Hand-over note: cargo multirotor, mountain supply company

I spent two days with a company that supplies huts, masts and rescue posts in the mountains. It builds and repairs its own field equipment in regional depots. It wants a battery-powered heavy-lift cargo multirotor and would take 60 a year.

What it must do:
- Carry 120 kg under the craft and set it down on a line from 25 m up, in under a minute. The pilot must be able to shed a snagged load.
- Fly with full load for 7 minutes at 2,500 m, with a fifth of the charge left. At valley sites they want at least 1.5 times the loaded weight in thrust, for gusts.
- Still be able to set down if one battery fails.
- See ahead and measure its height over the ground.
- Work in rain and wet snow, and up to 35 °C.

What it must fit:
- Landing spots are 5 m across.
- The lorry gives it 1.5 x 1.3 m of floor and 3.0 m of height.
- Their chargers are for 24-cell lithium batteries, 89 V nominal and 101 V full.
- Ready to fly, no more than 140 kg. One person must be able to carry a battery, so 25 kg at most each.

Two people should have it off the lorry and ready in ten minutes with hand tools. Crews inspect by eye, so a knock that weakens the frame has to show. Depots want to change a damaged arm or leg without stripping the craft. Ground crew must be able to cut all drives from outside the rotors' reach, even if the flight electronics hang.

This is a premium product: reliability comes before price, but they will question waste.

On our side it's the usual set-up for this trade: own machining, sheet metal, printing and assembly, with moulders, foundries, composite and rubber firms, platers, electronics houses and catalogue suppliers within reach.

---

## What 120 kg asks of the rotors

I budget 110 kg ready to fly. My running sum of the pieces comes to about 126 kg, so I size on that: (126 + 120) x 9.81 = 2,413 N. A 5 m landing spot allows a motor circle of 3,300 mm with 1,220 mm rotors, 4,520 mm over the tips.

| Rotors | Hover thrust each | Result |
|---|---|---|
| 6 | 391 N, with one arm less to carry | 24.9 N m, over the motor's rated 24 |
| **7** | 345 N | 22 N m; leaves a bay free at the nose |
| 8 | about 310 N | fits with the same tip gap, but adds about 7 kg and fills the nose bay |

Seven it is: one arm aft and three mirrored pairs. The closest neighbours stand 45° apart: 2 x 1,650 x sin 22.5° - 1,220 = 43 mm between tips. The free 66° bay takes camera and radar.

An odd rotor leaves 22 N m of torque. Rolling every pod 0.3° about its arm gives 7 x 345 x sin 0.3° x 1.65 = 21 N m against it. The cross holes in the arm tubes set that angle.

Peak thrust is 595 N at 3,000 rpm and 38 N m. The motors drive directly, so there is no gearbox to service.

## Getting 4.5 m of craft into a lorry

From its hinge to the pod's far edge an arm measures 1,755 - 388 = 1,367 mm, but the hinge is only 1,172 mm above the ground. Folding down fails. Arms that come off would mean seven connectors to mate at every site. So the arms fold up and stand side by side over the hub, still plugged in, with their blades laid along them.

At peak thrust the hinge sees 595 x 1.262 = 751 N m. A 10 mm shoulder screw, 77 mm from the hinge pin, takes it: 9.7 kN, or 62 MPa in double shear. Its shoulder seats in the far cheek, so tightening can't pinch the joint. A sprung pin holds the arm at either end while the screw is out.

## Tubes that show a knock

Carbon arm tubes of the same section would save about 2.7 kg over seven, but a blow can delaminate them without a mark. Aluminium dents or bends. The bought blades stay carbon, but under a clear glass ply that whitens where struck, for about 10 g a blade. The arm tube is 60 x 1.5 mm. At the knuckle's mouth it carries 595 x 1.19 = 708 N m on 3,930 mm³, which is 180 MPa. That suits 7075 and leaves 6061 little margin.

The hub is two 3 mm plates 100 mm apart. Each arm puts about 8 kN into each plate, through two 6 mm dowels. Legs, skids and braces are thin 6061 tube, bonded and screwed in milled tees.

## Two batteries outside the legs

One 100 Ah battery would weigh about 40 kg and be a single point of failure. Two 50 Ah packs come to about 20 kg each. The avionics take the top of the hub and the winch the space under it, so the packs slide into cradles outside the legs. The left cradle hangs 75 mm lower.

Hover takes 490 A. Each pack has its own 630 A fuse, leads, inlet and contactor; inlet and contactor are rated 500 A, and 900 A for 30 s. Two copper rings feed each arm and the winch through separate fuses. The stop button, a relay in the radio and a stop receiver on the cover lid each open both contactor coils directly, without the flight controller. A hung radio can leave its relay closed, so the receiver has a hand transmitter of its own. It opens the coils only on command, as opening on a lost signal would drop the craft in flight.

## Lowering the load

The outer layer of line pulls at 63.5 mm: 1,177 N x 0.0635 = 75 N m, against 90 rated. In a climb at peak thrust it is about 129, against 180 peak. A drum beside its gearbox would lengthen the module by about the 105 mm spool, so the gearbox lies inside the drum.

A ball screw guides the line, rated 1,100 N against a side pull of 890 N. A hot-wire cutter sheds a snagged load. Four rubber mounts carry the module, and columns between the plates take the load's swing.

The hook parks plumb under the winch, 20 mm below the fairlead, where its magnets trip the limit switch. A keeper on the gear would hold the line still, but a crew that forgot to lift it off would fly with the load about 200 mm off centre. The hook's swing in the lorry is to be tested.

## Keeping motors cool and dry

Each pod loses an estimated 950 W in loaded hover. A moulded fan in the closed bell draws air past the controller's fins and the motor's spokes, and drives it out between the coils. Its vanes are radial, so one fan suits both directions of rotation. Floors have drains; cover and lid lie on foam gaskets.

## How 60 craft a year are made

| Pieces | Material | Process and what it asks |
|---|---|---|
| Hub plates | 7075 | laser; dowel holes reamed in a jig |
| Root brackets, knuckles, leg brackets | 7075 | milled; pockets with cutter-sized corners |
| Tees, leg sockets, pod housings, motor bases | 6061 | milled |
| Bells, controller cups, pod collars, drum | 6061 | turned, then milled or drilled |
| Motor shafts | 42CrMo4 | turned and ground |
| Arm tubes; gear tubes | 7075; 6061 | sawn, cross-drilled |
| Cradles, straps, winch skins | 5052 | laser, bent |
| Busbars | copper | laser, tinned, insulated |
| Hub walls | phenolic laminate | laser |
| Cover frame, winch skirt, tray and dome | PA12 | powder printed; no tool for 60 a year |
| Pack cases and lids | PC-ABS V0 | moulded; draft, even walls |
| Fans | PA6 | moulded; 420 a year |
| Skid caps | EPDM | moulded |

Bought: carbon blades, motor parts, controllers, bearings, winch gearmotor, line guide drive, cells, connectors, contactors, fuses, avionics, line and fasteners.

## Leads through a folding joint

A 16 mm² pair and a signal lead run twisted inside each arm. The twist gives the 100 mm of slack that folding takes, a shock cord draws it back, and a sleeve covers the leads at the joint. Pack leads climb behind the rear legs in clips.

## Building it and mending it

The two side frames are joined flat and pushed onto the brace ladder. The lower hub is wired on the bench, set on the four legs and closed with its upper plate. The winch hangs on four long screws. Arms, avionics, cover and packs follow.

In service an arm comes off with its plug, lock screw and hinge pin. With the packs out and their leads unclipped, eight screws free the four leg sockets, so the landing gear comes away whole for repair. Tubes bonded in tees are bench work.

## Check against the brief

| Target | Verdict |
|---|---|
| 120 kg payload | not shown: 22 N m in hover against 24 rated leaves 8%, on an estimated mass and rotor torque; a pod has to hold it on a stand at 35 °C |
| 25 m in under a minute | met: 49 s even at the innermost layer's 0.51 m/s |
| Shed a snagged load | cutter fitted; to be tested |
| 7 min at 2,500 m | met by calculation: air at 0.78 density raises 490 A to about 554 A; 80 Ah lasts 8.7 min; motor and lead heating in thin air to be tested |
| Thrust 1.5 x weight in the valley | met: 595 / 345 = 1.7 |
| Set down on one pack | not met: 490 A is the draw at 89 V, but a part-drained pack sags below 87 V under the whole load, which takes it over the 500 A rating and heats the 50 mm² leads within minutes; at 2,500 m even 89 V means 554 A. All from cells to contactor must be sized for one pack carrying a whole descent at its lowest voltage, at some cost in mass; to be tested low down |
| View ahead and height | ahead: met by the nose sensor; height: met only without a wide load, as the laser rangefinder looks down 200 mm from the line and a load over about 400 mm wide hides the ground; it must move farther out |
| Rain, snow, 35 °C | to be tested |
| 5 m spot | met for size: 4.52 m leaves 0.24 m all round; landing that exactly is to be tested |
| Lorry space | met: about 1.3 x 1.1 x 2.6 m |
| 24 cells, 89 V | met |
| 140 kg; 25 kg a pack | met by estimate: 126 and about 20 kg; to be weighed |
| Ready in ten minutes | not shown: with the packs out it still weighs about 86 kg, 43 kg for each of two people, so a ramp or tail lift has to be settled with the buyer; then to be timed |
| Visible damage | met for tubes and plates; the blades' glass ply whitens where struck, and how light a knock it shows is to be tested; not met for the landing gear, where a cracked bond in a tee, leg socket or cradle bar can hide. All these joints must clamp under bolted caps instead, with a paint line to show slip; how hard a cap may grip a 1.2 mm wall has to be worked out |
| Change an arm or leg | arm: met; leg: met in part, as the whole landing gear has to come off, on eight screws; the capped tees must let one leg out alone |
| Stop from outside | met by design: if the flight controller or computer hangs, by the relay in the radio; if the radio hangs too, by the stop receiver; to be tested with a hung radio and for false trips |
| Cost | not costed; to be worked out before release |

Weak spots:
- The mass is 16 kg over my own budget. The 14 kg left under the buyer's 140 must cover the one-pack supply and the capped tees.
- At 2,500 m the thrust reserve falls to 1.35, so gusty days there call for a lighter load. The buyer has yet to be asked about that; if the full load must fly then too, motors and rotors have to grow.
- The motors hover close to their rated torque, and the cooling figures are estimates until a pod has run on a stand. If it overheats, it needs a larger motor or more air.
- Even without a load, expect only about half an hour in the air.

Not yet in the model that follows:
- Holding up its release: one-pack supply, a rangefinder that sees past the load, and landing-gear clamps that let a single leg out.

design.py (build123d, millimetres) builds the pieces and their assembly, and ends with product, the parts list, where each made piece names the folder of its shop programs. Its other words: bodies: what moves as one, the first standing still; joins: how the copies of a body hold; joints: a tree, each at 0 in the pose drawn; stops: copies that meet at the end of a range; couples: gears, screws, belts and cables; cables: drawn only; order: each copy with the way it comes from, and how far; show: about six seconds of the product at work; yearly: how many are made in a year; spec: the ratings, loads, sizes and flows of such a product; drives: what moves each axis; tools: tool points with their payload; balances: it walks, flies, swims or balances. Part 1 of 6:

FILE: design.py
"""Heavy-lift cargo multirotor: seven folding arms with direct-drive rotors, a winch for 120 kg, two quick-change packs."""

import math

from build123d import *

# Screws without a lock nut go in with thread locker, and arm and pack locks have a locking patch; neither is listed as a join

CLEAR = {3: 3.4, 4: 4.5, 5: 5.5, 6: 6.6, 8: 9}  # clearance holes
LEAD_IN = 0.5  # chamfer at the mouth of a seat
BOND, TUBE_BOND = 0.1, 0.3  # play in a bonded socket, and in one for drawn tube
PRESS, SLIP = 0.02, 0.02  # by which a seat is smaller than its dowel or its bearing (N7), and larger than a ring that slides in
CLINCH = {4: (5.4, 7.9, 2), 6: (8.7, 11, 4), 8: (10.5, 12.7, 5.5)}  # self-clinching nuts: hole, body and its height
FOAM_SEAL, SEAL_GAP = 3, 2  # foam gaskets, free and squeezed
ENGRAVED = (0.5, 0.3)  # seams in sheet: width and depth

# ---- Layout: one arm aft and three mirrored pairs, whose thrust centre is the hub axis
MOTOR_R = 1650
ARM_ANGLES = (90, 147, 192, 237, 303, 348, 33)
BLADE_ANGLES = (1, 44, -62, -29, 29, 60, -48)
SPIN = (-1, 1, -1, 1, -1, 1, 1)  # 1 is anticlockwise from above
POD_ROLL = -0.3  # of every pod about its arm, set by the tube's key holes: the thrust's 21 N m about the hub cancel the odd rotor's torque
ARM_Z = 1134
GEAR_YAW = -30  # gear, winch and cover against the arms' mirror line

# ---- Hub
HUB_GAP, PLATE_T = 100, 3
HALF_GAP = HUB_GAP / 2
FLOOR_Z, DECK_Z = ARM_Z - HALF_GAP, ARM_Z + HALF_GAP + PLATE_T
TAB_R, TAB_W = 298, 80
UPPER_WAISTS = (252, 305, 256, 242, 256, 305, 252)  # edge of the upper plate after each arm
LOWER_WAISTS = (262, 266, 266, 258, 266, 266, 262)
RIM_WINDOW_R, RIM_WINDOW_W, RIM_WINDOW_ARC = 270, 32, 11
HATCHWAY_D = 244  # opening under the cover, over every screw of the busbars
WALL_R, WALL_T, WALL_TAB = 243, 3, 40
NOSE_T, NOSE_SCREW_X, SENSOR_SCREW_X, SENSOR_SCREW_Z = 8, 72, 44, -37
NOSE_WINDOWS = ((76, 18, 34), (108, 42, -3), (52, 12, -37))  # width, height, level
NOSE_FRAME = (116, 68, 15, (0, -12))  # seam round the two lower windows: width, height, corner, middle
STANDOFF_R, STANDOFF_D, STANDOFF_TAP, STANDOFF_FLATS = 140, 12, 16, (10, 10)  # flats: across and length
THROAT_T, PANE = 2, (84, 26)  # plates that close the hub behind each arm and the upper nose window; the walls' gaps are filled with sealant

# ---- Power in the hub
BUSBAR_T, BUSBAR_W = 3, 24
PLUS_R, PLUS_H, MINUS_R, MINUS_H = 68, 45, 106, 20
INSULATOR_ANGLES = (55, 170, 270)
INLET_R, INLET_ANGLES, INLET_PITCH, INLET_D = 200, (18, 107), 48, 32
WINCH_LUG_ANGLE, LUG_L, MAIN_LUG_L, LUG_T, FUSE_H, WASHER_T = 287, 26, 34, 2, 12, 1.6
FUSE_BORE, FUSE_D, FUSE_BUSH = 8.4, 18, (6.2, 8.2, 16, 2)  # the bush keeps each screw off its lug, so that the fuse is the only path: bore, sleeve, flange and its thickness
CONVERTER_R, CONVERTER_ANGLES, CONVERTER_PITCH = 182, (62, 163), 70
CONTACTOR_ANGLE, CONTACTOR_X, CONTACTOR_PITCH, TERMINAL_R = 62, 29, 68, 15
ARM_SOCKET_D, WINCH_SOCKET_D, SOCKET_REACH, SOCKET_BACK, PLUG_GRIP, ARM_PLUG_L, WINCH_PLUG_L = 32, 20, 22, 10, 8, 34, 80  # round connectors
RANGER_R, RANGER_ANGLE, RANGER_PITCH = 200, 322, 40

# ---- Cover
COVER = (187, 168, 104, 36)  # half length, half width, large and small corner facets
COVER_LIP, COVER_WALL, COVER_H = 4, 5, 90
COVER_RINGS = ((4, 6), (80, 26), (COVER_H, 36))  # height and inset of the creases
COVER_ROUND, COVER_RIM, COVER_REBATE, COVER_LEDGE, LEDGE_T, INSERT_DEPTH = 60, 20, 52, 60, 10, 8  # the corner between each side and its large facet is round
FOOT_LUG_W, FOOT_LUG_REACH, FOOT_LUG_T, FOOT_LUG_BACK, FOOT_LUG_H = 20, 17, 6, 4, 19  # the lugs at the foot hold the panels and the cover
FOOT_LUG_IN, FOOT_LUG_SCREW, FOOT_LUG_BOLT = 14, 13, 12  # from the panel's end; its screw up the wall; its bolt out from the wall
FOOT_LUG_STEP, FOOT_LUG_CORNER, FOOT_LUG_LAP = 6.5, 3.2, 3  # each laps the lip in a notch, and steps down to the deck to limit the squeeze
LID_T, LID_INSET, LID_SCREW_INSET = 2, 37, 46
LID_SEAMS, BEVEL_SEAM_X = ((140, 36, 5, (10, 92)), (14, 14, 6.5)), 65  # the aerial's panel and a plug in the middle; a seam across the frame's bevel
PANEL_T, PANEL_MARGIN, PANEL_SCREW_IN, PANEL_WINDOW_IN, PANEL_TAIL = 1.5, 3, 11, 21, 10  # a side panel is rolled round the corner, and ends in a short tail
MAST_AT, MAST_D, MAST_WALL, MAST_L = (-15, -92), 22, 1.5, 164
MAST_FOOT = [(5, -12), (7, -12), (8, -11), (8, -4.5), (6.9, -4.5), (6.9, -1.5), (8, -1.5), (8, 0), (19, 0), (19, 6), (14, 11), (14, 16),
             (17, 19), (17, 25), (14, 28), (14, 32), (MAST_D / 2 + 0.55, 32), (MAST_D / 2 + 0.05, 31.5), (MAST_D / 2 + 0.05, 10), (5, 10)]
MAST_SEAT = 10
PUCK_D, PUCK_H = 108, 20
STOP_AT, RECEIVER_AT, AERIAL_AT = (-112, 20), (112, -20), (0, 96)
AVIONICS_TRAY, TRAY_T, DAMPER_H = (236, 204), 1.5, 15
TRAY_DAMPERS = [(x, y) for x in (-108, 108) for y in (-76, 76)]
AUTOPILOT_AT, COMPUTER_AT, RADIO_AT, BOARD_AT, UNIT_PITCH = (0, 0), (-42, 66), (56, 66), (0, -64), 50
AUTOPILOT, COMPUTER, RADIO = (94, 44, 30), (96, 62, 30), (68, 46, 18)
BOARD, BOARD_T, BOARD_POST = (170, 66), 1.6, 8
BOARD_HOLES = [Vector(e * x, y) for x, y in ((80, -28), (80, 28), (30, -2)) for e in (-1, 1)]
ARM_SOCKETS, DATA_SOCKETS = ([Vector(15 * k, y) for k in range(-n, n + 1)] for n, y in ((3, 25), (2, 11)))  # on the signal board
SUPPLY_SOCKETS, PACK_SOCKETS = ([Vector(e * x, y) for e in (1, -1)] for x, y in ((77, 8), (48, 11)))  # one of each for each pack
PILOT_SOCKETS, COIL_SOCKETS, CUT_SOCKETS, STOP_SOCKETS = ([Vector(e * x, -27) for e in (1, -1)] for x in (23, 39, 52, 62))
THROTTLE_SOCKET, SOCKET_TOP = Vector(0, -27), 8
RECEIVER_SOCKETS = [Vector(77, y) for y in (-18, -8)]
CABLE_WAYS, CABLE_WAY_D, TWIST_R, TWIST_STEP, TWIST_QUARTERS = {e: Vector(e * 75, 0) for e in (-1, 1)}, 48, 19, 36, 26

# ---- Arm root; stations are radii from the hub axis, heights are from the arm's axis
ROOT_X, ROOT_W, CHEEK_T, ROOT_WALL, ROOT_FLANGE, ROOT_THROAT, ROOT_POCKET, ROOT_CORNER = 235, 76, 5.5, 4, 12, 46, 60, 8.5
ROOT_SCREWS = [(x, y) for x in (244, 288) for y in (-30.5, 30.5)]
DOWEL, DOWEL_PLAY, ROOT_DOWELS = (6, 12), 0.1, [(266, y) for y in (-30.5, 30.5)]  # they take the arm's moment in shear
DOWEL_DEPTH, DOWEL_LEAD_IN, DOWEL_PILOT = DOWEL[1] - PLATE_T, 0.3, (5.7, 0.6)  # a dowel is driven through the plate until it stops on the end of its reamed hole
CHEEK_END, CHEEK_TOP, CHEEK_BOTTOM, CHEEK_SLOPE, CHEEK_CORNER = 408, 47, -38, 24, 4.2
ROOT_WINDOWS = ((344, 16, 76, 24, ROOT_W), (380, -22, 42, 12, ROOT_W), (266, 0, 48, 68, 2), (314, -16, 26, 28, 3), (366, -6, 66, 9, 2.5))  # x, z, length, height, depth
ROOF_T, ROOF_PAD, ROOF_SLOT, ROOF_DISH, DISH_DEPTH = 4, (46, 32, 8, (333, 0)), (32, 14, 6, (331, 0)), (13, 36, 6, (368, 0)), 7
# The arms fold upward and stand side by side over the hub, their blades laid along them: 1.3 x 1.1 x 2.6 m for transport
HINGE_X, HINGE_Z, HINGE_PIN, HINGE_BUSH, LUG_R, FOLD = 388, 38, (10, 75), (12, 12), 9, 90  # pin and bushes: diameter and length
ROOF_END, STOP_BAR_X, SHOULDER_Z, CORNER_RELIEF = HINGE_X - LUG_R, 356, 36, 6.4  # the level knuckle's shoulders lie under the roof, and folded its lugs meet the roof's end
LOCK_X, LOCK_Z, LOCK_SEAT, LOCK_BORE, LOCK_HOLE, LOCK_BOSS_W = 342, -24, 6, 16.5, 10.1, 18  # a shoulder screw through two prongs of the knuckle takes the arm's moment
ARM_LOCK, SWIVEL_SCREW = (10, 60, 8, 13, 16, 7), (8, 8, 6, 11, 13, 5.5)  # ISO 7379: diameter and length of shoulder, thread and head
LOCK_TURNS, PRONG_R, PRONG_T, SIDE_PLAY = 60, 9.5, 7.5, 0.1
CATCH_OFF, CATCH_D, CATCH_HOLE, CATCH_DEPTH, CATCH_THREAD, CATCH_STROKE = (8, -20), 6, 6.2, 4.5, 10, 5  # a sprung index pin holds the arm level or folded while the lock is out
KNUCKLE_X, KNUCKLE_W, KNUCKLE_WAY, LUG_W, BACK_Z, SLEEVE_D = 360, ROOT_W - 2 * (CHEEK_T + SIDE_PLAY), 36, 12.4, 32.5, 28  # a braided sleeve covers the leads in the joint
COLLAR_D, COLLAR_X, COLLAR_END, COLLAR_RIM, COLLAR_CHAMFER, TUBE_X = 80, 410, 460, (86, 6), 2, 366
TUBE_D, TUBE_WALL, TUBE_PLAY, KEY_HOLE = 60, 1.5, 0.2, 5.1  # the clamps are bored so much over the tube
SLIT_W, CLAMP_R, CLAMP_SEAT, CLAMP_PITCH, CLAMP_BORE, CLAMP_EXIT, EXIT_BORE, KEY_SEAT = 3, 35, 7, 24, 9.5, 11, 8, 10
KNUCKLE_MID, KNUCKLE_SLIT, POD_SLIT = (COLLAR_X + COLLAR_END) / 2, 22, 18  # the slits end so far behind the collars' middles
RELIEF_D, RELIEF_OFF, RELIEF_ARC, RELIEF_L = 32, 21.5, 100, 30  # a pocket opposite the slit lets each collar give

# ---- Motor pod; heights are from the arm's axis
# A fan in the bell draws 20 l/s in under the cup, past the controller's fins and between the spokes, and drives it down between the coils and out of the groove
POD_R, POD_WALL, POD_BOTTOM, POD_TOP, POD_FLOOR = 105, 1.6, -30, 28, 1.6
PAD_X, PAD_W, PAD_T, REGISTER_D = 107, 68, 11, 207.4
SPIGOT_D, POD_WAY, POD_SCREW_R, POD_FLOOR_T = 30, 24, 21, 6
POD_COLLAR_D, POD_SLEEVE_D, POD_COLLAR_MID, POD_SEAT, POD_COLLAR_L = 80, 64, 42, 14, 92
POD_COLLAR = [(POD_WAY / 2, -3), (SPIGOT_D / 2 - 0.52, -3), (SPIGOT_D / 2 - 0.02, -2.5), (SPIGOT_D / 2 - 0.02, 0), (PAD_W / 2, 0), (PAD_W / 2, 22), (POD_COLLAR_D / 2 - 1, 22),
              (POD_COLLAR_D / 2, 23), (POD_COLLAR_D / 2, 61), (POD_COLLAR_D / 2 - 1, 62), (POD_SLEEVE_D / 2, 62), (POD_SLEEVE_D / 2, POD_COLLAR_L),
              ((TUBE_D + TUBE_PLAY) / 2 + 1, POD_COLLAR_L), ((TUBE_D + TUBE_PLAY) / 2, POD_COLLAR_L - 1), ((TUBE_D + TUBE_PLAY) / 2, POD_SEAT), (27.5, POD_SEAT),
              (27.5, POD_FLOOR_T), (POD_WAY / 2, POD_FLOOR_T)]
TUBE_L = MOTOR_R - PAD_X - POD_SEAT - TUBE_X
CORNERS = (45, 135, 225, 315)
MOTOR_SCREW_R, BOSS_W, BOSS_Z, DRAIN_D = 89, 13, 12, 11  # lugs inside the pod; their screws go in through the drains of its floor
CUP_R, CUP_WALL, CUP_BOTTOM, CUP_FLANGE, CUP_EAR_W, CUP_SCREW_R, BEACON_Z, STUB_R, STUB_BORE = 62.5, 1.5, -70, 6, 11, 67.5, -82, 12, 18
CUP_TOP, CUP_FLOOR, ESC_Z, ESC_D, ESC_H, ESC_SCREW_R = POD_BOTTOM + POD_FLOOR + CUP_FLANGE, 2, -50, 100, 22, 30
CUP = [(6, BEACON_Z), (STUB_R - 1, BEACON_Z), (STUB_R, BEACON_Z + 1), (STUB_R, CUP_BOTTOM), (CUP_R - 0.5, CUP_BOTTOM), (CUP_R, CUP_BOTTOM + 0.5), (CUP_R, CUP_TOP - CUP_FLANGE),
       (73.5, CUP_TOP - CUP_FLANGE), (73.5, CUP_TOP), (CUP_R - CUP_WALL, CUP_TOP), (CUP_R - CUP_WALL, ESC_Z), (STUB_BORE / 2, ESC_Z), (STUB_BORE / 2, CUP_BOTTOM + 2), (6, CUP_BOTTOM + 2)]
FINS, FIN_T, FIN_STARTS, FIN_CORNER, AIRWAY_R = 12, 1.2, (38, 22), 4.2, ESC_D / 2 + 1  # so many short and long ones under the cup's floor, from these radii
BASE_Z, NECK_R, NECK_TOP, BASE_SKIN, RIB_TOP, RIB_T, RIBS, RIB_CORNER = 24, 98, 36, 1.5, 54, 1.5, 12, 4.5  # the spokes are the stator's fins
PHASE_ANGLES, PHASE_WAY = (-15, 0, 15), 7
STATOR_R, STATOR_SEAT_R, STATOR_Z, STATOR_H, AIR_GAP = 97, 80, 47, 20, 0.7
STATOR_SLOTS, COIL_W, ROTOR_POLES, POLE_T, POLE_GAP = 36, 12.5, 42, 2.5, 3  # the rest of the magnet ring is its back iron
TOWER_R, TOWER_BORE, TOWER_TOP = 26, 43, 92
MOTOR_BEARING = (25, 47, 12)  # 6005
WAVE_T = 1
BELL_Z, MAGNET_TOP, MAGNET_H, BELL_HUB_Z, BELL_TOP, PILOT_D = 39, 70, 25, 104, 108, 24
BELL = [(PILOT_D / 2 + 0.01, BELL_HUB_Z + 0.5), (PILOT_D / 2 + 0.51, BELL_HUB_Z), (46, BELL_HUB_Z), (102, 94.6, 1), (102, MAGNET_TOP), (POD_R - POD_WALL, MAGNET_TOP),
        (POD_R - POD_WALL, BELL_Z + 0.5), (POD_R - POD_WALL + 0.5, BELL_Z), (POD_R, BELL_Z), (POD_R, MAGNET_TOP), (103.5, 96, 3), (32, BELL_TOP), (PILOT_D / 2 + 0.01, BELL_TOP)]
FAN_R, FAN_EYE, FAN_LIP, FAN_FOOT, FAN_WALL, FAN_BAND = 101.9, (44, 82), (80.5, 68.5), (81, 75), 1.5, 8  # the lip runs 1.5 over the stator's seat
VANES, VANE_T = 14, (1.5, 0.85)  # radial, to suit both hands; at the lip and at the top
GATE_FLAT = 0.6  # on either side of the rim: one sinks the gate, the other keeps the balance
SHROUD = [FAN_EYE, FAN_LIP, *[(r, z + FAN_WALL) for r, z in (FAN_LIP, FAN_EYE)]]
VANE = [*[(r + 0.5, z + 0.5) for r, z in (FAN_EYE, FAN_LIP)], (FAN_FOOT[0] + 0.5, FAN_FOOT[1]), (FAN_R - FAN_WALL / 2, FAN_FOOT[1]), (FAN_R - 1, 94.2), (FAN_EYE[0] + 1, BELL_HUB_Z - 0.4)]
FAN_RIM = [(FAN_R - 0.1, MAGNET_TOP), (FAN_R, FAN_FOOT[1]), (FAN_R - 0.1, MAGNET_TOP + FAN_BAND), (FAN_R - FAN_WALL + 0.1, MAGNET_TOP + FAN_BAND), (FAN_R - FAN_WALL, FAN_FOOT[1]),
           (FAN_R - FAN_WALL + 0.1, MAGNET_TOP)]
SHAFT_END, SHAFT_FLANGE_Z, SHAFT_TOP, SHAFT_BORE, SHAFT_SEAT, SHAFT_FLATS = 14, 97, 112, 19, 25.01, 32  # seat: 25 k6; the flats hold it while its nut is tightened
SHAFT = [(SHAFT_BORE / 2, SHAFT_END), (11.3, SHAFT_END), (12.5, SHAFT_END + 1.2), (12.5, 23), (11.3, 23), (11.3, 26), (SHAFT_SEAT / 2, 26), (SHAFT_SEAT / 2, TOWER_TOP), (15, TOWER_TOP),
         (15, SHAFT_FLANGE_Z), (26, SHAFT_FLANGE_Z), (26, BELL_HUB_Z), (PILOT_D / 2 - 0.01, BELL_HUB_Z), (PILOT_D / 2 - 0.01, SHAFT_TOP - 0.5), (PILOT_D / 2 - 0.51, SHAFT_TOP), (SHAFT_BORE / 2, SHAFT_TOP)]
SPACER, SPACER_L = (MOTOR_BEARING[0] + 0.2, 30), TOWER_TOP - BASE_Z - 2 * MOTOR_BEARING[2]

# ---- Rotor: 345 N at 2290 rpm and 22 N m lifts the craft with its payload, and 3000 rpm gives 595 N at 38 N m
HEAD_DISC_D, HEAD_BAR_Z, HEAD_SEAT_Z, HEAD_W, HEAD_STRAP_T = 54, 114, 121, 34, 6
HEAD_SCREW_R, HEAD_SCREW_ANGLES, HEAD_POST_W = 20, (30, 150, 210, 330), 11
PIVOT_X, BLADE_BUSH_D, BLADE_ROOT_D, BLADE_ROOT_T, BLADE_WASHER_T = 50, 14, 36, 12, 1
BLADE_SPRING_GAP, BUSH_PILOT = 1.3, 3  # a disc spring gives the blade its friction; the bush stands in hub and strap, in double shear
HEAD_GAP, BLADE_BUSH = BLADE_SPRING_GAP + BLADE_ROOT_T + 2 * BLADE_WASHER_T, (10.2, BLADE_BUSH_D - 0.1)
BLADE_Z, HEAD_TOP = HEAD_SEAT_Z + HEAD_GAP - BLADE_WASHER_T - BLADE_ROOT_T / 2, HEAD_SEAT_Z + HEAD_GAP + HEAD_STRAP_T
BLADE_BUSH_L = BUSH_PILOT + HEAD_GAP + HEAD_STRAP_T
# The blades are bought carbon laminate, with fibres from the eye to the tip, under a clear glass ply that whitens where struck. At 3000 rpm each pulls 5.3 kN on its bush
BLADE_STEP, BLADE_WIDEST, BLADE_LAND, BLADE_SEAT_D, BLADE_FOLD = 40, 4, 1.4, 40, 121
BLADE_ROWS = ((16, -16, 0, 13), (18, -18, 2, 13.5), (25, -28, 16, 11.5), (31, -52, 20, 9), (33, -66, 20, 7.8), (32, -63, 19, 6.8), (30, -58, 17.5, 5.9), (29, -53, 16, 5.1),
              (27, -48, 15, 4.5), (25, -43, 14, 4), (24, -39, 13, 3.5), (22, -34, 12, 3.1), (20, -29, 11, 2.7), (19, -24, 10.5, 2.4), (17, -19, 10, 2.1))  # leading edge, trailing edge, pitch, thickness
SHANK_POLES = ((0, 0), (0.05, 1.1), (0.5, 1.2), (0.95, 1.1), (1, 0))  # share of the chord and of the thickness
FOIL_POLES = ((0, 0), (0.03, 1), (0.3, 1.45), (0.65, 0.7), (1, 0))

# ---- Landing gear; stations on a leg are measured along it from the skid's axis
SKID_X, SKID_Z, SKID_D, SKID_L = 440, 38, 50, 1000
LEG_Y, LEG_D, SPLAY, GEAR_WALL = 195, 40, 6, 1.2
OUTRIGGER_X, OUTRIGGER_PAD, OUTRIGGER_W, OUTRIGGER_H, OUTRIGGER_STEP = 162, 238, 22, 30, 5  # a leg bracket bears on the lower plate between a column and the walls
OUTRIGGER_SCREWS, OUTRIGGER_POCKETS, OUTRIGGER_HOLES, OUTRIGGER_WEB, OUTRIGGER_FLANGE = (174, 210), ((181, 203), (217, 354)), (255, 280, 305, 330), 3, 3.5
HEAD_R, LOBE_R, LOBE_PITCH, LOBE_CORNER, HEAD_BORE = 26, 8, 64, 4.2, 44  # a socket takes one pair of lobes or the other, so that one bracket suits all four corners
LEG_TOP_Z = FLOOR_Z - PLATE_T - OUTRIGGER_H
LEG_TOP = (LEG_TOP_Z - SKID_Z) / math.cos(math.radians(SPLAY))
LEG_TOP_X = SKID_X - LEG_TOP * math.sin(math.radians(SPLAY))
LEG_TOP_R, LEG_ANGLE = math.hypot(LEG_TOP_X, LEG_Y), math.degrees(math.atan2(LEG_Y, LEG_TOP_X))
SOCKET_L, SOCKET_FLANGE, SOCKET_EAR, SOCKET_SEAT, SOCKET_WAY, SOCKET_SPIGOT, SPOT_FACE = 76, 10, 8, 12, 36, 3, 11  # the legs come off from below
BRACE_S, BRACE_D, RAIL_D, TIE_X = 213, 32, 25, 118
BRACE_X, BRACE_Z = SKID_X - BRACE_S * math.sin(math.radians(SPLAY)), SKID_Z + BRACE_S * math.cos(math.radians(SPLAY))
TEE_WALL, TEE_SADDLE, TEE_FLOOR, TEE_SCREW_IN = 3, 5, 4, 14
SKID_TEE = (SKID_D, 96, LEG_D, 100, 0)  # run: tube and length; branch: tube, length and lean
BRACE_TEE = (LEG_D, 80, BRACE_D, 64, SPLAY)
RAIL_TEE = (LEG_D, 66, RAIL_D, 52, 0)
TIE_TEE = (BRACE_D, 60, RAIL_D, 46, 0)
SKID_CAP = [(0, 30), (20, 29, 20), (SKID_Z, 14, 18), (SKID_Z, -58, 6), (SKID_D / 2 + 1.5, -58), (SKID_D / 2 - 0.6, -55), (SKID_D / 2 - 0.6, 0), (23, 0), (22, 21, 8), (0, 24)]
CLIP_S, CLIP_REACH, CLIP_ANGLE, LEAD_D, DATA_D = (815, 890), 30, 120, 13, 4.5  # pack leads behind the rear legs

# ---- Packs and cradles; u is outward from the legs' plane
PACK_W, PACK_L, PACK_H, PACK_R, PACK_WALL, PACK_LID_L = 176, 300, 344, 18, 2.5, 24
ROOT_FILLET = 1.25  # at the floor of the grip and the foot of the ribs that keep the cells down
PACK_DRAFT, FIELD_DEPTH, PACK_EDGE_R, RUNNER_H, RUNNER_W, RUNNER_IN, RUNNER_RAMP = 0.5, 2.5, 14, 0.5, 3, 23, 24  # runners make up for the draft, and lead the pack in
SHEET_T, BEND_R, PACK_PLAY, ROOF_PLAY = 2, 3, 0.5, 1
LOW_RAIL_S, BAR_R, BAR_T, BAR_W, BAR_L, BAR_Y = 360, 17, 10, 16, 190, 55
CRADLE_IN, CRADLE_S = 26, LOW_RAIL_S + BAR_R
CRADLE_OUT = CRADLE_IN + PACK_W + 2 * (SHEET_T + PACK_PLAY)
PACK_LIFTS = (15, -60)  # of the right and the left cradle with its rails, along the legs
STRAP_BAR_L, STRAP_BAR_H, STRAP_BAR_W, STRAP_BAR_WINDOWS, STRAP_SCREWS_U, STRAP_TAP = 176, 28, 14, ((22, 42), (58, 107), (126, 152)), (50, 160), 16
STRAP_S = CRADLE_S + PACK_H + 2 * SHEET_T + ROOF_PLAY + STRAP_BAR_H
HIGH_RAIL_S = STRAP_S - SHEET_T - BAR_R
PACK_U, PACK_S = (CRADLE_IN + CRADLE_OUT) / 2, CRADLE_S + SHEET_T + PACK_H / 2
BAR_STUDS = (60, 175)
CRADLE_L, CRADLE_TOP, STRAP_L, STRAP_BOTTOM, STRAP_FACET, STRAP_LIP = 220, 570, 136, 590, 26, (-9, 15)  # the lip turns down over the rail: where, and how far
STRAP_WINDOW = (56, 76, 8, (0, 670))  # length, height, corner, middle
STRAP_PAD, STRAP_PAD_T, LOCK_PLATE, LOCK_PLATE_T = (26, 18, 4), 6, (142, 24, 38), 3  # the plate under the lock's knob: length, width, and width at the knob
CRADLE_INNER_TOP = 540  # lower than the outer side, to clear the press brake's ram
CRADLE_SLOTS = [(y, s, 76, height) for y in (-52, 52) for s, height in ((500, 32), (450, 44))] + [(0, 406, 44, 24)]  # y, s, length, height
RIM_S, RIM_STUD_Y, STOP_U = 532, 96, 60  # the left pack's front is free: a band along the cradle's rim and a tab on the leg stop it
LATCH, LATCH_STUD_Y, LATCH_STUD_S = (104, 92), 38, (548, 612)
LATCH_SEAM = [(28, 38), (28, 20), (12, 20), (12, 13), (26, 13), (26, -13), (12, -13), (12, -20), (28, -20), (28, -31), (16, -31), (16, -39)]  # its right half
BAND_S, BAND_H, BAND_T, BAND_STUD_Y, BAND_R, BAND_CLAMP_L, BAND_FLAT = 555, 22, 3, 84, 10, 64, 30
CLAMP_S = BAND_S + PACK_LIFTS[0]
GATE_Z = 19.5
GAUGE_Z, GAUGE_WINDOW, GAUGE_BOARD, GAUGE_PITCH, GAUGE_POST, WINDOW_T, BUTTON_X = 105, (84, 22), (112, 26), 102, 9, 2, 31
SWITCH_H, SWITCH_GAP, STEM_D, BUTTON_TRAVEL = 5, 0.3, 5, 1.2  # a B3FS-1010P of that height clicks 0.25 after the gap; the cap then lands on the window
STEM_L = PACK_WALL + GAUGE_POST - SWITCH_H - SWITCH_GAP  # below the window's outer face
BUTTON = [(0, -STEM_L), (STEM_D / 2 - 0.2, -STEM_L), (STEM_D / 2, BUTTON_TRAVEL), (3.4, BUTTON_TRAVEL), (3.4, 1.6), (5, 0.4), (5, 0), (6.5, 0), (6.5, 1.2), (5.4, 1.2), (3.8, 2.4),
          (3.8, 3, 0.5), (0, 3)]  # stem, cap, and a web 0.9 thick that gives inside the glued rim
GRIP, SEAM_X, SEAM = (-29, 88, 26, 8, 24), 70, (1, 0.5)  # the deep field in the front takes four fingers; seam: width and depth
PACK_FIELDS = ((87, PACK_W - 40, 126, 8, FIELD_DEPTH), (-80, PACK_W - 40, 140, 8, FIELD_DEPTH), (-94, 104, 90, 8, 2 * FIELD_DEPTH), GRIP,
               (GAUGE_Z, *GAUGE_WINDOW, 3, FIELD_DEPTH + WINDOW_T))  # sunk in the front: level, width, height, corner, depth
SIDE_SEAM_Y, LOZENGE = 30, [(18, -93), (42, -104), (112, -104), (130, -93), (112, -82), (42, -82)]  # left standing in the field of each side: along the height and the length
TOP_FIELD, DIMPLES, DIMPLE_D = (116, 140, 8, (0, -40)), [(x, -122) for x in (-50, 50)], 9
PACK_SCREW_Y, PACK_SCREW_Z, PACK_PILOT, CELL_STOP_X, CELL_STOP_L, PAD_RIB_X, LAP = 118, 130, 5, 66, 16, 50, (1.2, 3)  # inside of the pack; lap of lid and case: thickness and length
HANDLE_PITCH, HANDLE_H, BURST_Z, BURST_D, KEY_X, KEY_H = 132, 40, 120, 20, 50, 6  # on the lid; two fins keep the pack from going in lid first
LID_TAB = (16, 4, 15)  # width, thickness and length inside the case
CELLS, CELLS_Z, CELLS_Y, CELL_PAD, PAD_R, FOAM_T = (150, 240, 250), -35, 7, (136, 200), 6, 10
LOCK_BUSH_D, LOCK_WALL, LOCK_DEPTH, LOCK_L, LOCK_ROD_D, LOCK_ROD_Z = 12, 3.75, 9, 45, 14, 128  # the lock's tip clamps the bush's floor, and a cross rod takes that to the side walls
LOCK_FOOT = LOCK_ROD_Z + LOCK_ROD_D / 2 - PACK_H / 2
LOCK_BUSH = [(4.25, 0), (LOCK_BUSH_D / 2, 0), (LOCK_BUSH_D / 2, -LOCK_WALL), (10, -LOCK_WALL), (10, -10), (LOCK_BUSH_D / 2, -10), (LOCK_BUSH_D / 2, LOCK_FOOT), (0, LOCK_FOOT),
             (0, -LOCK_DEPTH), (4.25, -LOCK_DEPTH)]  # closed, so that no rain passes the lock
SOCKET_Y, SOCKET, SOCKET_PITCH, MANAGER, MANAGER_Y = 101, (56, 30), 68, (120, 100, 20), -30

# ---- Winch module, from the drum's axis
DRUM_Z, CASE_TOP, CASE_BOTTOM, CASE_HALF, CASE_FACET, WRAP_T, WRAP_R, WRAP_FLANGE = 840, 103, -121, 163, 58, 1, 2, 22
SIDE_T, SIDE_W, SIDE_WEB, WINCH_LID_T = 8, 204, 1.5, 1.5
SIDE_POCKETS = ((-61, 1, 70, 162), (61, -1, 70, 164), (0, 66, 44, 40), (0, -55, 44, 50), (0, -108, 136, 16), (0, 92, 56, 14))  # y, z, width, height
SIDE_VENTS = ((0, 64, 22), (20, 36, 18), (18, -32, 18), (0, -66, 22), (-66, 72, 14), (-66, 38, 14), (-66, -44, 16))  # y, z, diameter
SIDE_RECESS = (39, 12, 122, 0.5)  # from vent to vent round the encoder: radius, width, degrees, depth
LIP_X, LIP_W, LIP_H, LIP_BEND, LIP_SLOPE = 74, 58, 14, 2, 8  # turned up from the lid's front and rear edge
WRAP_SCREWS = [(y, z) for y in (-93, 93) for z in (CASE_BOTTOM + 16, CASE_TOP - 16)]
CLEAT, CLEAT_IN, CLEAT_X, CLEAT_ALONG = (16, 19, 13), 12, -92, 16  # behind the screws on the front and on one facet of each wrap
LID_SCREW_YS, SKIRT_SCREW_YS = (-35, 35), (-78, 78)
BEARER_W, BEARER_H, BEARER_YS, MOUNT_XS = 16, 14, (-75, 75), (-130, 130)  # two bars under the lid take the payload to the mounts
BEARER_Z = CASE_TOP - BEARER_H / 2
HATCH, HATCH_SCREWS, HATCH_Z, HATCH_NOTCH, HATCH_SLOT = (134, 180), (116, 162), -6, (22, 12), (32, 6)  # a finger's notch in its edge, and a slot over it
POSTS, POST_D, MOUNT_H = [(x, y) for x in MOUNT_XS for y in BEARER_YS], 16, 30
POST_L = FLOOR_Z - PLATE_T - DRUM_Z - CASE_TOP - WINCH_LID_T - MOUNT_H
POST_NECK = [(POST_D / 2, 9), (5.5, 14), (5.5, 50), (POST_D / 2, 55)]
POST, POST_TAP, POST_FLATS = [(0, -13), (3, -13), (4, -12), (4, -2.5), (3.1, -2.5), (3.1, 0), (POST_D / 2, 0), *POST_NECK, (POST_D / 2, POST_L), (0, POST_L)], 20, (13, 14)
COLUMN_PILOT = 12  # a column over each post is clamped between both hub plates, which take the swinging load's moment as a couple
COLUMN = [(CLEAR[8] / 2, 0.5 - PLATE_T), (COLUMN_PILOT / 2, 0.5 - PLATE_T), (COLUMN_PILOT / 2, 0), (POST_D / 2, 0), (POST_D / 2, HUB_GAP), (CLEAR[8] / 2, HUB_GAP)]
DOME_AT, DOME, DOME_H, DOME_PITCH, CONNECTOR_AT = (-26, -88), (146, 116), 36, 122, (96, -134)
DOME_PAD = (72, 40, 16, (6, 24))  # raised on its top
BULKHEAD_X, GEARBOX_D, GEARBOX_PITCH, OUTPUT_X, OUTPUT_SCREW_R, WINCH_RATIO = -60, 80, 80, 55, 21, 30  # the winch itself
DRUM_X, DRUM_END, DRUM_BORE_R, DRUM_CORE_R, DRUM_HUB_R, DRUM_R, DRUM_FLANGE, LINE_D, WOUND_R = -58, 64, 41.5, 46, 54, 74, 3, 5, 66
DRUM_BEARING, JOURNAL_BEARING = (80, 100, 10), (20, 32, 7)  # 6816 and 6804; one ring of each slides on, and is bonded where it comes to lie
JOURNAL_X, JOURNAL_D, JOURNAL_FLOAT, MAGNET_SEAT, MAGNET_DEPTH = CASE_HALF - SIDE_T, 20.01, 0.5, 6.1, 3  # journal: 20 k6
SEAT_R, SEAT_END, SHOULDER_X = (DRUM_BEARING[1] - PRESS) / 2, DRUM_X + DRUM_BEARING[2], JOURNAL_X - JOURNAL_FLOAT
SPOOL = (SEAT_END + 1 + DRUM_FLANGE, DRUM_END - DRUM_FLANGE)
DRUM = [(0, OUTPUT_X), (DRUM_BORE_R, OUTPUT_X), (DRUM_BORE_R, SEAT_END + 1), (SEAT_R - 2.5, SEAT_END), (SEAT_R, SEAT_END), (SEAT_R, DRUM_X + 0.5), (SEAT_R + 0.5, DRUM_X), (DRUM_HUB_R, DRUM_X),
        (DRUM_HUB_R, SEAT_END + 1), (DRUM_R, SEAT_END + 1), (DRUM_R, SPOOL[0]), (DRUM_CORE_R, SPOOL[0]), (DRUM_CORE_R, SPOOL[1]), (DRUM_R, SPOOL[1]), (DRUM_R, DRUM_END), (11.5, DRUM_END, 2),
        (11.5, SHOULDER_X), (JOURNAL_D / 2, SHOULDER_X), (JOURNAL_D / 2, SHOULDER_X + 6.5), (9.5, SHOULDER_X + 7), (0, SHOULDER_X + 7)]
# The line runs straight from the drum toward the snout, between two rollers on the guide and over a swivelling sheave; all bend it at 8 diameters
GUIDE_Z, EYE_Y, LINE_LEAN, ROD_Y, SCREW_Y, ROD_D, ROD_SEAT, STOP_X, SCREW_LEAD = -90, -34, 15, -2, -88, 12, 4, 104, 2
ROLLER_D, ROLLER_L, ROLLER_PITCH, ROLLER_GAP, SHEAVE_R, SHEAVE_Z, BLOCK_T = 35, 18, 41, 20, 20, -220, 7
GUIDE_BACK, GUIDE_FRONT, GUIDE_BOSS, NUT_BOSS, CHEEK_TIP, GUIDE_CHEEKS, GUIDE_BRIDGE = -14, 46, 20, (26, 24), -28, (-16, 19), 6
BUSH_D, BUSH_L = 14, 12
LEAD_NUT, NUT_SEAT, SCREW_D, SCREW_BUSH = (20, 20), 20.05, 10, (6, 8, 6)
STEPPER_W, STEPPER_PITCH, STEPPER_PILOT, STEPPER_FLANGE = 57, 47.14, 38.1, 5  # NEMA 23
ENCODER_PITCH, ENCODER_OPENING, WINCH_DRIVER, DRIVER_WAY = 46, 28, (72, 44, 22), 24
SKIRT_H, SKIRT_T, SKIRT_WALL, SKIRT_FOOT, SKIRT_BAND, SKIRT_GAP = 39, 6, 4, 142, 12, 0.5  # it tapers to an upright band that stands just clear of the tray
SKIRT_EAR, EAR_HOLE, EAR_PLATE_T, GUSSET = 29, 7, 1.5, (19, 4)  # the rim's corners reach out to that facet; wide holes take up the scatter of two printed pieces
SCOOP_X, SCOOP_TOP, SCOOP_FOOT, SCOOP_NOTCH = 36, (128, 162), (84, 154), (20, 46, 24, 12)  # a bulge under each hatch: width and reach; its notch: place, widths and depth
FITTING_R, FITTING_POST, FITTING_FOOT, FITTING_PITCH = 204, (14, 14), (48, 5), 34  # a fitting on each corner of the tray carries it on the skirt's rim
TRAY, TRAY_H, TRAY_WALL, TRAY_RIB, TRAY_BOSS_H = (188, 169, 45, 45), 35, 2, 3, 14
TRAY_LUG_X, TRAY_LUG, TRAY_LUG_TOP, TRAY_LUG_H = 175, (20, 66), (12, 30), 18  # a hollow boss at each end of its top
TRAY_Z = CASE_BOTTOM - SKIRT_H
SNOUT_R, SNOUT_Z, SNOUT_FLOOR, NOZZLE_SCREW_R, LIMIT_R = 42, -273, 6, 16.5, 32
SNOUT_RING_R, SNOUT_RING_H, LIMIT_SEAT_D = 25.5, 3.5, 13  # a ring round the cutter stiffens the snout's floor against the line's side pull
TRAY_DRAIN_D, TRAY_DRAIN_R = 5, 120  # one in each basin between the ribs, and one in the snout opposite the limit switch
CUTTER_H, TENSION_H, NOZZLE_H, FAIRLEAD_H, TRUMPET_R = 8, 8, 20, 25, 20
NOZZLE = [(8, 0), (23, 0), (23, -NOZZLE_H + 3), (20, -NOZZLE_H), (8, -NOZZLE_H)]
FAIRLEAD = [(4.5, 14), (6.7, 14), (8, 12.7), (8, 4), (6.6, 4), (6.6, 0), (15, 0), (15, -11), (11, -15), (11, -FAIRLEAD_H + 1), (10, -FAIRLEAD_H),
            (9, -FAIRLEAD_H), (3.5, 7 - FAIRLEAD_H, TRUMPET_R), (3.5, 13)]  # the mouth is a trumpet, for a load that swings
# The hook parks plumb under the fairlead's mouth, near enough for its magnets to trip the limit switch
MOUTH_Z, PARK_GAP = DRUM_Z + SNOUT_Z - NOZZLE_H - FAIRLEAD_H, 20
HOOK_AT, HOOK_RISE = Vector(0, 0, MOUTH_Z - PARK_GAP), 2
WEIGHT_H, WEIGHT_R, WEIGHT_EDGE, WEIGHT_WAY, SWIVEL_GAP = 38, 24, 6, 14, 0.4
TOP_MAGNET, MAGNET_PITCH, MAGNET_HOLE_DEPTH = (8, 30), (23, 22), 30.5  # four rod magnets, like poles up, trip the limit switch before the weight meets the fairlead
SWIVEL_Z = SWIVEL_SCREW[1] - SWIVEL_GAP - WEIGHT_H
WEIGHT = [(WEIGHT_WAY / 2, 0), (WEIGHT_R, 0, WEIGHT_EDGE), (WEIGHT_R, -WEIGHT_H, WEIGHT_EDGE), (SWIVEL_SCREW[0] / 2, -WEIGHT_H), (SWIVEL_SCREW[0] / 2, SWIVEL_Z), (WEIGHT_WAY / 2, SWIVEL_Z)]
EYE_SLOT, THIMBLE, THIMBLE_Z, THIMBLE_SEAT, THIMBLE_BORE = (12, 25), (20, 11), -12, 11, 11  # the line ends in an eye splice round a thimble, in a slot so wide and deep
HOOK_T, HOOK_H, HOOK_BACK, HOOK_WEB, HOOK_THROAT, HOOK_SEAT, HOOK_TIP, HOOK_NOSE = 20, 32, 14, 11, 8, 9, 5, 11  # the sling's ring goes up the throat and drops into the seat
GATE_D, GATE_DROP, GATE_STROKE = 5, 24, HOOK_THROAT - 0.5  # a sprung pin shuts the throat
HOOK_FRONT = -HOOK_SEAT / 2 - HOOK_TIP - HOOK_THROAT - HOOK_NOSE
LINE_OUT = 25000

UP, DOWN = (Align.CENTER, Align.CENTER, Align.MIN), (Align.CENTER, Align.CENTER, Align.MAX)
X, Y, Z = Vector(1, 0, 0), Vector(0, 1, 0), Vector(0, 0, 1)
CUT = Mode.SUBTRACT


# ======== Drawing aids


def polar(r, angle, z=0):
    return Vector(r * math.cos(math.radians(angle)), r * math.sin(math.radians(angle)), z)


def facing(point, way=Z):
    """The place of a hole's mouth or a screw's head: its z points out of the work."""
    return Location(Plane(origin=point, z_dir=way))


def grid(dx, dy, z=0):
    return [Vector(x, y, z) for x in (-dx / 2, dx / 2) for y in (-dy / 2, dy / 2)]


def pair(pitch, z=0):
    return [Vector(x, 0, z) for x in (-pitch / 2, pitch / 2)]


def outline(corners):
    """A face through corners (x, y), rounded where a radius follows."""
    with BuildSketch(mode=Mode.PRIVATE) as sketch:
        Polygon(*[c[:2] for c in corners], align=None)
        for x, y, *radius in corners:
            if radius:
                fillet(sketch.vertices().sort_by_distance((x, y, 0))[0], radius[0])
    return sketch.sketch


def crowned(r, reach, width):
    """A circle drawn out along +y into a flat of that width, with tangent flanks."""
    angle = math.degrees(math.atan2(reach, width / 2) - math.acos(r / math.hypot(reach, width / 2)))
    foot = polar(r, angle)
    with BuildSketch(mode=Mode.PRIVATE) as sketch:
        with BuildLine():
            Polyline((foot.X, foot.Y), (width / 2, reach), (-width / 2, reach), (-foot.X, foot.Y))
            ThreePointArc((-foot.X, foot.Y), (0, -r), (foot.X, foot.Y))
        make_face()
    return sketch.sketch

def facets(half_x, half_y, large, small, inset=0):
    """The corners of a rectangle with two large and two small facets, drawn in by inset."""
    x, y, shrink = half_x - inset, half_y - inset, inset * (2 - math.sqrt(2))
    a, b = large - shrink, small - shrink
    half = [(x, a - y), (x, y - b), (x - b, y), (a - x, y)]
    return half + [(-u, -v) for u, v in half]


def folded(path, t, r):
    """The section of a sheet that lies to the left of path, bent with inside radius r."""
    points = [Vector(*p) for p in path]
    ways = [(b - a).normalized() for a, b in zip(points, points[1:])]
    near, far = [], []
    for p, before, after in zip(points, ways[:1] + ways, ways + ways[-1:]):
        turn = before.cross(after).Z
        q = p + Z.cross(before + after) * (t / (1 + before.dot(after)))
        radii = ((), ()) if abs(turn) < 1e-6 else ((r + t,), (r,)) if turn > 0 else ((r,), (r + t,))
        near.append((p.X, p.Y, *radii[0]))
        far.append((q.X, q.Y, *radii[1]))
    return outline(near + far[::-1])


def drill(places, d, depth, lead_in=0):
    """Holes in the part that is being built."""
    with Locations(*places):
        Cylinder(d / 2, depth, align=DOWN, mode=CUT)
        if lead_in:
            Cone(d / 2, d / 2 + lead_in, lead_in, align=DOWN, mode=CUT)


def engrave(area, z):
    """A seam just inside the edge of a flat area, in the top of the sheet that is being built."""
    with BuildSketch(mode=Mode.PRIVATE) as seam:
        add(area)
        offset(amount=-ENGRAVED[0], kind=Kind.INTERSECTION, mode=CUT)
    extrude(Pos(0, 0, z) * seam.sketch, ENGRAVED[1], -Z, mode=CUT)


def rounded(width, height, corner, at=(0, 0)):
    return outline([(at[0] + x * width / 2, at[1] + y * height / 2, corner) for x, y in ((-1, -1), (1, -1), (1, 1), (-1, 1))])


def spanner_flats(across, start, end):
    """Two flats, across y, between two stations along z, on the round part that is being built."""
    with Locations(*[(0, e * across, (start + end) / 2) for e in (-1, 1)]):
        Box(2 * across, across, abs(end - start), mode=CUT)


def turned(profile):
    """The profile (r, z) revolved about z, in the part that is being built."""
    revolve(Plane.XZ * outline(profile), Axis.Z)


def make_ring(bore, outside, height):
    with BuildPart() as ring:
        with BuildSketch():
            Circle(outside / 2)
            Circle(bore / 2, mode=CUT)
        extrude(amount=height)
    return ring.part


def make_tube(d, wall, start, end, holes=(), hole_d=CLEAR[3]):
    """A tube along z with cross holes (station, direction) through both walls."""
    with BuildPart() as tube:
        with BuildSketch(Plane.XY.offset(start)):
            Circle(d / 2)
            Circle(d / 2 - wall, mode=CUT)
        extrude(amount=end - start)
        if holes:
            drill([facing(way * d / 2 + Z * s, way) for s, way in holes], hole_d, d)
    return tube.part


# ======== Frames and patterns that several pieces share

GEAR = Rot(0, 0, GEAR_YAW)
ARMS = [Pos(0, 0, ARM_Z) * Rot(0, 0, a) for a in ARM_ANGLES]
GAPS = [(b - a) % 360 for a, b in zip(ARM_ANGLES, ARM_ANGLES[1:] + ARM_ANGLES[:1])]
BAYS = [a + gap / 2 for a, gap in zip(ARM_ANGLES, GAPS)]  # midway between two arms
NOSE_BAY, NARROW_BAYS, WIDE_BAYS, RIM_BAYS, STANDOFF_BAYS = 3, (1, 2, 4, 5), (0, 6), (1, 5), (2, 3, 6)


def on(frame, *point):
    return (frame * Pos(*point)).position


def bay_wall(k):
    """Distance from the hub's axis, and width, of the wall between two root brackets."""
    half = math.radians(GAPS[k] / 2) - math.atan2(ROOT_W / 2, WALL_R)
    r = math.hypot(WALL_R, ROOT_W / 2)
    return round(r * math.cos(half)), round(2 * r * math.sin(half)) - 2


def tangential(r, angle, z=0):
    """A frame on a circle round the hub: x along the circle, y toward the axis."""
    return Pos(polar(r, angle, z)) * Rot(0, 0, angle + 90)


WALLS = [tangential(bay_wall(k)[0], BAYS[k]) for k in range(len(BAYS))]
INLETS = [tangential(INLET_R, a) for a in INLET_ANGLES]
CONTACTORS = [Rot(0, 0, CONTACTOR_ANGLE - 90) * Pos(e * CONTACTOR_X, 0) for e in (1, -1)]
CONTACTOR_FEET = [Vector(0, p.X) for p in pair(CONTACTOR_PITCH)]
CONTACTOR_HOLES = [on(at, p) for at in CONTACTORS for p in CONTACTOR_FEET]
CONVERTERS, RANGER = [tangential(CONVERTER_R, a) for a in CONVERTER_ANGLES], tangential(RANGER_R, RANGER_ANGLE)
BRACKET_HOLES = [on(Rot(0, 0, a), x, y) for a in ARM_ANGLES for x, y in ROOT_SCREWS]
DOWEL_HOLES = [on(Rot(0, 0, a), x, y) for a in ARM_ANGLES for x, y in ROOT_DOWELS]
STANDOFFS = [polar(STANDOFF_R, BAYS[k]) for k in STANDOFF_BAYS]
NOSE_HOLES = [on(WALLS[NOSE_BAY], x, -NOSE_T / 2) for x in (-NOSE_SCREW_X, NOSE_SCREW_X)]
OUTRIGGERS = [GEAR * Rot(0, 0, turn + e * LEG_ANGLE) for turn in (0, 180) for e in (-1, 1)]
OUTRIGGER_BOLTS = [on(at, x, 0) for at in OUTRIGGERS for x in OUTRIGGER_SCREWS]
POST_HOLES = [on(GEAR, *p) for p in POSTS]
INSULATORS = [polar(r, a) for r in (MINUS_R, PLUS_R) for a in INSULATOR_ANGLES]
UNIT_HOLES = [on(at, p) for frames, pitch in ((INLETS, INLET_PITCH), (CONVERTERS, CONVERTER_PITCH), ([RANGER], RANGER_PITCH)) for at in frames for p in pair(pitch)]
WINCH_SOCKET_AT = on(GEAR, *CONNECTOR_AT)


# ======== Hub


def hub_plate(waists):
    """A tab for each arm, joined by arcs, with the holes and slots that both plates have."""
    with BuildSketch(mode=Mode.PRIVATE) as sketch:
        with BuildLine():
            for a, gap, bay, waist in zip(ARM_ANGLES, GAPS, BAYS, waists):
                right, left = on(Rot(0, 0, a), TAB_R, -TAB_W / 2), on(Rot(0, 0, a), TAB_R, TAB_W / 2)
                Line(right, left)
                ThreePointArc(left, polar(waist, bay), on(Rot(0, 0, a + gap), TAB_R, -TAB_W / 2))
        make_face()
        with Locations(*BRACKET_HOLES, *STANDOFFS):
            Circle(CLEAR[6] / 2, mode=CUT)
        with Locations(*DOWEL_HOLES):
            Circle((DOWEL[0] + DOWEL_PLAY) / 2, mode=CUT)
        with Locations(*NOSE_HOLES):
            Circle(CLEAR[4] / 2, mode=CUT)
        with Locations(*[WALLS[k] * Pos(0, -WALL_T / 2) for k in NARROW_BAYS + WIDE_BAYS]):
            Rectangle(WALL_TAB + 0.3, WALL_T + 0.3, mode=CUT)
    return sketch.sketch


def make_lower_plate():
    with BuildPart() as plate:
        with BuildSketch():
            add(hub_plate(LOWER_WAISTS))
            for places, d in ((OUTRIGGER_BOLTS, CLEAR[8]), (POST_HOLES, COLUMN_PILOT + 0.3), (INSULATORS + CONTACTOR_HOLES, CLEAR[5]), (UNIT_HOLES, CLEAR[4]),
                              ([inlet.position for inlet in INLETS], INLET_D + 0.5), ([WINCH_SOCKET_AT], WINCH_SOCKET_D + 0.3), ([RANGER.position], 22)):
                with Locations(*places):
                    Circle(d / 2, mode=CUT)
        extrude(amount=PLATE_T)
    return plate.part


def make_upper_plate():
    with BuildPart() as plate:
        with BuildSketch():
            add(hub_plate(UPPER_WAISTS))
            for k in RIM_BAYS:
                SlotArc(Edge.make_circle(RIM_WINDOW_R, start_angle=BAYS[k] - RIM_WINDOW_ARC / 2, end_angle=BAYS[k] + RIM_WINDOW_ARC / 2), RIM_WINDOW_W, mode=CUT)
            Circle(HATCHWAY_D / 2, mode=CUT)
            with Locations(*POST_HOLES):
                Circle(CLEAR[8] / 2, mode=CUT)
        extrude(amount=PLATE_T)
        drill([on(GEAR, *p, PLATE_T) for p in (*COVER_SCREWS, *TRAY_DAMPERS)], CLINCH[4][0], PLATE_T)
    return plate.part


def make_wall(k):
    with BuildPart() as wall:
        with BuildSketch():
            Rectangle(bay_wall(k)[1], HUB_GAP)
            Rectangle(WALL_TAB, HUB_GAP + 2 * PLATE_T)
        extrude(amount=WALL_T)
    return wall.part


def make_narrow_wall():
    return make_wall(NARROW_BAYS[0])


def make_wide_wall():
    return make_wall(WIDE_BAYS[0])


def make_nose_bracket():
    with BuildPart() as nose:
        with BuildSketch():
            Rectangle(bay_wall(NOSE_BAY)[1], HUB_GAP)
            for width, height, level in NOSE_WINDOWS:
                with Locations((0, level)):
                    RectangleRounded(width, height, min(12, height / 2 - 0.5), mode=CUT)
        extrude(amount=NOSE_T)
        engrave(rounded(*NOSE_FRAME), NOSE_T)
        drill([(x, SENSOR_SCREW_Z, NOSE_T) for x in (-SENSOR_SCREW_X, SENSOR_SCREW_X)], CLEAR[4], NOSE_T)
        drill([facing((x, e * HALF_GAP, NOSE_T / 2), Y * e) for x in (-NOSE_SCREW_X, NOSE_SCREW_X) for e in (-1, 1)], 4, 13)
    return nose.part


def make_nose_pane():
    with BuildPart() as pane:
        with BuildSketch():
            RectangleRounded(*PANE, 4)
        extrude(amount=THROAT_T)
    return pane.part


def make_throat_plate():
    with BuildPart() as plate:
        with BuildSketch():
            Rectangle(ROOT_W, HUB_GAP - 0.6)
            Circle(ARM_SOCKET_D / 2 + 0.15, mode=CUT)
        extrude(amount=THROAT_T)
    return plate.part


def make_standoff():
    with BuildPart() as standoff:
        Cylinder(STANDOFF_D / 2, HUB_GAP, align=UP)
        drill([facing((0, 0, HUB_GAP)), facing((0, 0, 0), -Z)], 6, STANDOFF_TAP)
        spanner_flats(STANDOFF_FLATS[0], 0, STANDOFF_FLATS[1])
    return standoff.part


def make_column():
    with BuildPart() as column:
        turned(COLUMN)
    return column.part


LUG_ANGLES = (*ARM_ANGLES, WINCH_LUG_ANGLE)
OUTLETS = [on(at, 0, -TERMINAL_R) for at in CONTACTORS]


def make_minus_busbar():
    with BuildPart() as bar:
        add(make_ring(2 * MINUS_R - BUSBAR_W, 2 * MINUS_R + BUSBAR_W, BUSBAR_T))
        drill([polar(MINUS_R, a, BUSBAR_T) for a in INSULATOR_ANGLES], CLEAR[5], BUSBAR_T)
        drill([polar(MINUS_R, a, BUSBAR_T) for a in LUG_ANGLES], CLINCH[6][0], BUSBAR_T)
        drill([polar(MINUS_R, a, BUSBAR_T) for a in INLET_ANGLES], CLINCH[8][0], BUSBAR_T)
    return bar.part


def make_plus_busbar():
    with BuildPart() as bar:
        with BuildSketch():
            Circle(PLUS_R + BUSBAR_W / 2)
            Circle(PLUS_R - BUSBAR_W / 2, mode=CUT)
            with Locations(*[at * Pos(0, 11 - TERMINAL_R) for at in CONTACTORS]):  # a tongue to each contactor
                RectangleRounded(BUSBAR_W + 4, PLUS_R - 6, 6, align=(Align.CENTER, Align.MAX))
            with Locations(*OUTLETS):
                Circle(CLEAR[8] / 2, mode=CUT)
        extrude(amount=BUSBAR_T)
        drill([polar(PLUS_R, a, BUSBAR_T) for a in INSULATOR_ANGLES], CLEAR[5], BUSBAR_T)
        drill([polar(PLUS_R, a, BUSBAR_T) for a in LUG_ANGLES], CLINCH[6][0], BUSBAR_T)
    return bar.part


# ======== Cover, mast and avionics tray

END_FACES, SIDE_FACES, CORNER_FACES = (0, 4), (2, 6), (3, 7)
PANEL_FACES = END_FACES + SIDE_FACES + CORNER_FACES
ROUND_REACH = COVER_ROUND * math.tan(math.radians(45 / 2))  # from the corner to where its round begins
LID_SCREWS = [facets(*COVER, LID_SCREW_INSET + 5 * (k in CORNER_FACES))[k] for k in range(8) if k % 4 != 2]


def cover_plan(inset, corner=None, small=COVER[3]):
    radii = [(COVER_ROUND,) if k in CORNER_FACES else (corner,) if corner else () for k in range(8)]
    return outline([(*p, *r) for p, r in zip(facets(*COVER[:3], small, inset), radii)])


def lid_opening(inset):
    return cover_plan(inset, small=COVER[3] + 12)


def cover_face(k):
    """The plane of side k of the cover, and the four corners of its flat panel in that plane."""
    (z0, inset0), (z1, inset1) = COVER_RINGS[:2]
    low, high = facets(*COVER, inset0), facets(*COVER, inset1)
    corners = [Vector(*low[k], z0), Vector(*low[(k + 1) % 8], z0), Vector(*high[(k + 1) % 8], z1), Vector(*high[k], z1)]
    along = (corners[1] - corners[0]).normalized()
    plane = Plane((corners[0] + corners[1]) / 2, along, along.cross(corners[3] - corners[0]))
    left, right = (ROUND_REACH + PANEL_TAIL - 2) * (k in CORNER_FACES), -ROUND_REACH * (k in SIDE_FACES)
    return plane, [plane.to_local_coords(c) + X * shift for c, shift in zip(corners, (left, right, right, left))]


def face_corners(k, inset, foot=None, right_inset=None):
    a, b, c, d = cover_face(k)[1]
    left, right, low = (d.X - a.X) / d.Y, (c.X - b.X) / c.Y, foot or inset
    end = inset if right_inset is None else right_inset
    return [(a.X + inset + low * left, low), (b.X - end + low * right, low), (c.X - end - inset * right, c.Y - inset), (d.X + inset * (1 - left), d.Y - inset)]


def panel_holes(k):
    """For the lugs' screws, and for the small ones; a large facet has one lug only."""
    lugs, small = face_corners(k, FOOT_LUG_IN, FOOT_LUG_SCREW), face_corners(k, PANEL_SCREW_IN)
    return (lugs[1:2], small[2:] + small[:1]) if k in CORNER_FACES else (lugs[:2], small[2:])


WALL_LEAN = math.degrees(math.atan2(COVER_RINGS[1][1] - COVER_RINGS[0][1], COVER_RINGS[1][0] - COVER_RINGS[0][0]))
ON_WALL = Rot(90 - WALL_LEAN, 0, 0)  # from a lug's foot, with y inward, to the plane of the wall
FOOT_LUGS = [cover_face(k)[0].location * Pos(x, 0) * ON_WALL.inverse() for k in PANEL_FACES for x, _ in panel_holes(k)[0]]
LUG_SCREW_AT = ON_WALL * Pos(0, FOOT_LUG_SCREW, PANEL_T + FOOT_LUG_BACK)
COVER_SCREWS = [tuple(on(at, 0, -FOOT_LUG_BOLT))[:2] for at in FOOT_LUGS]
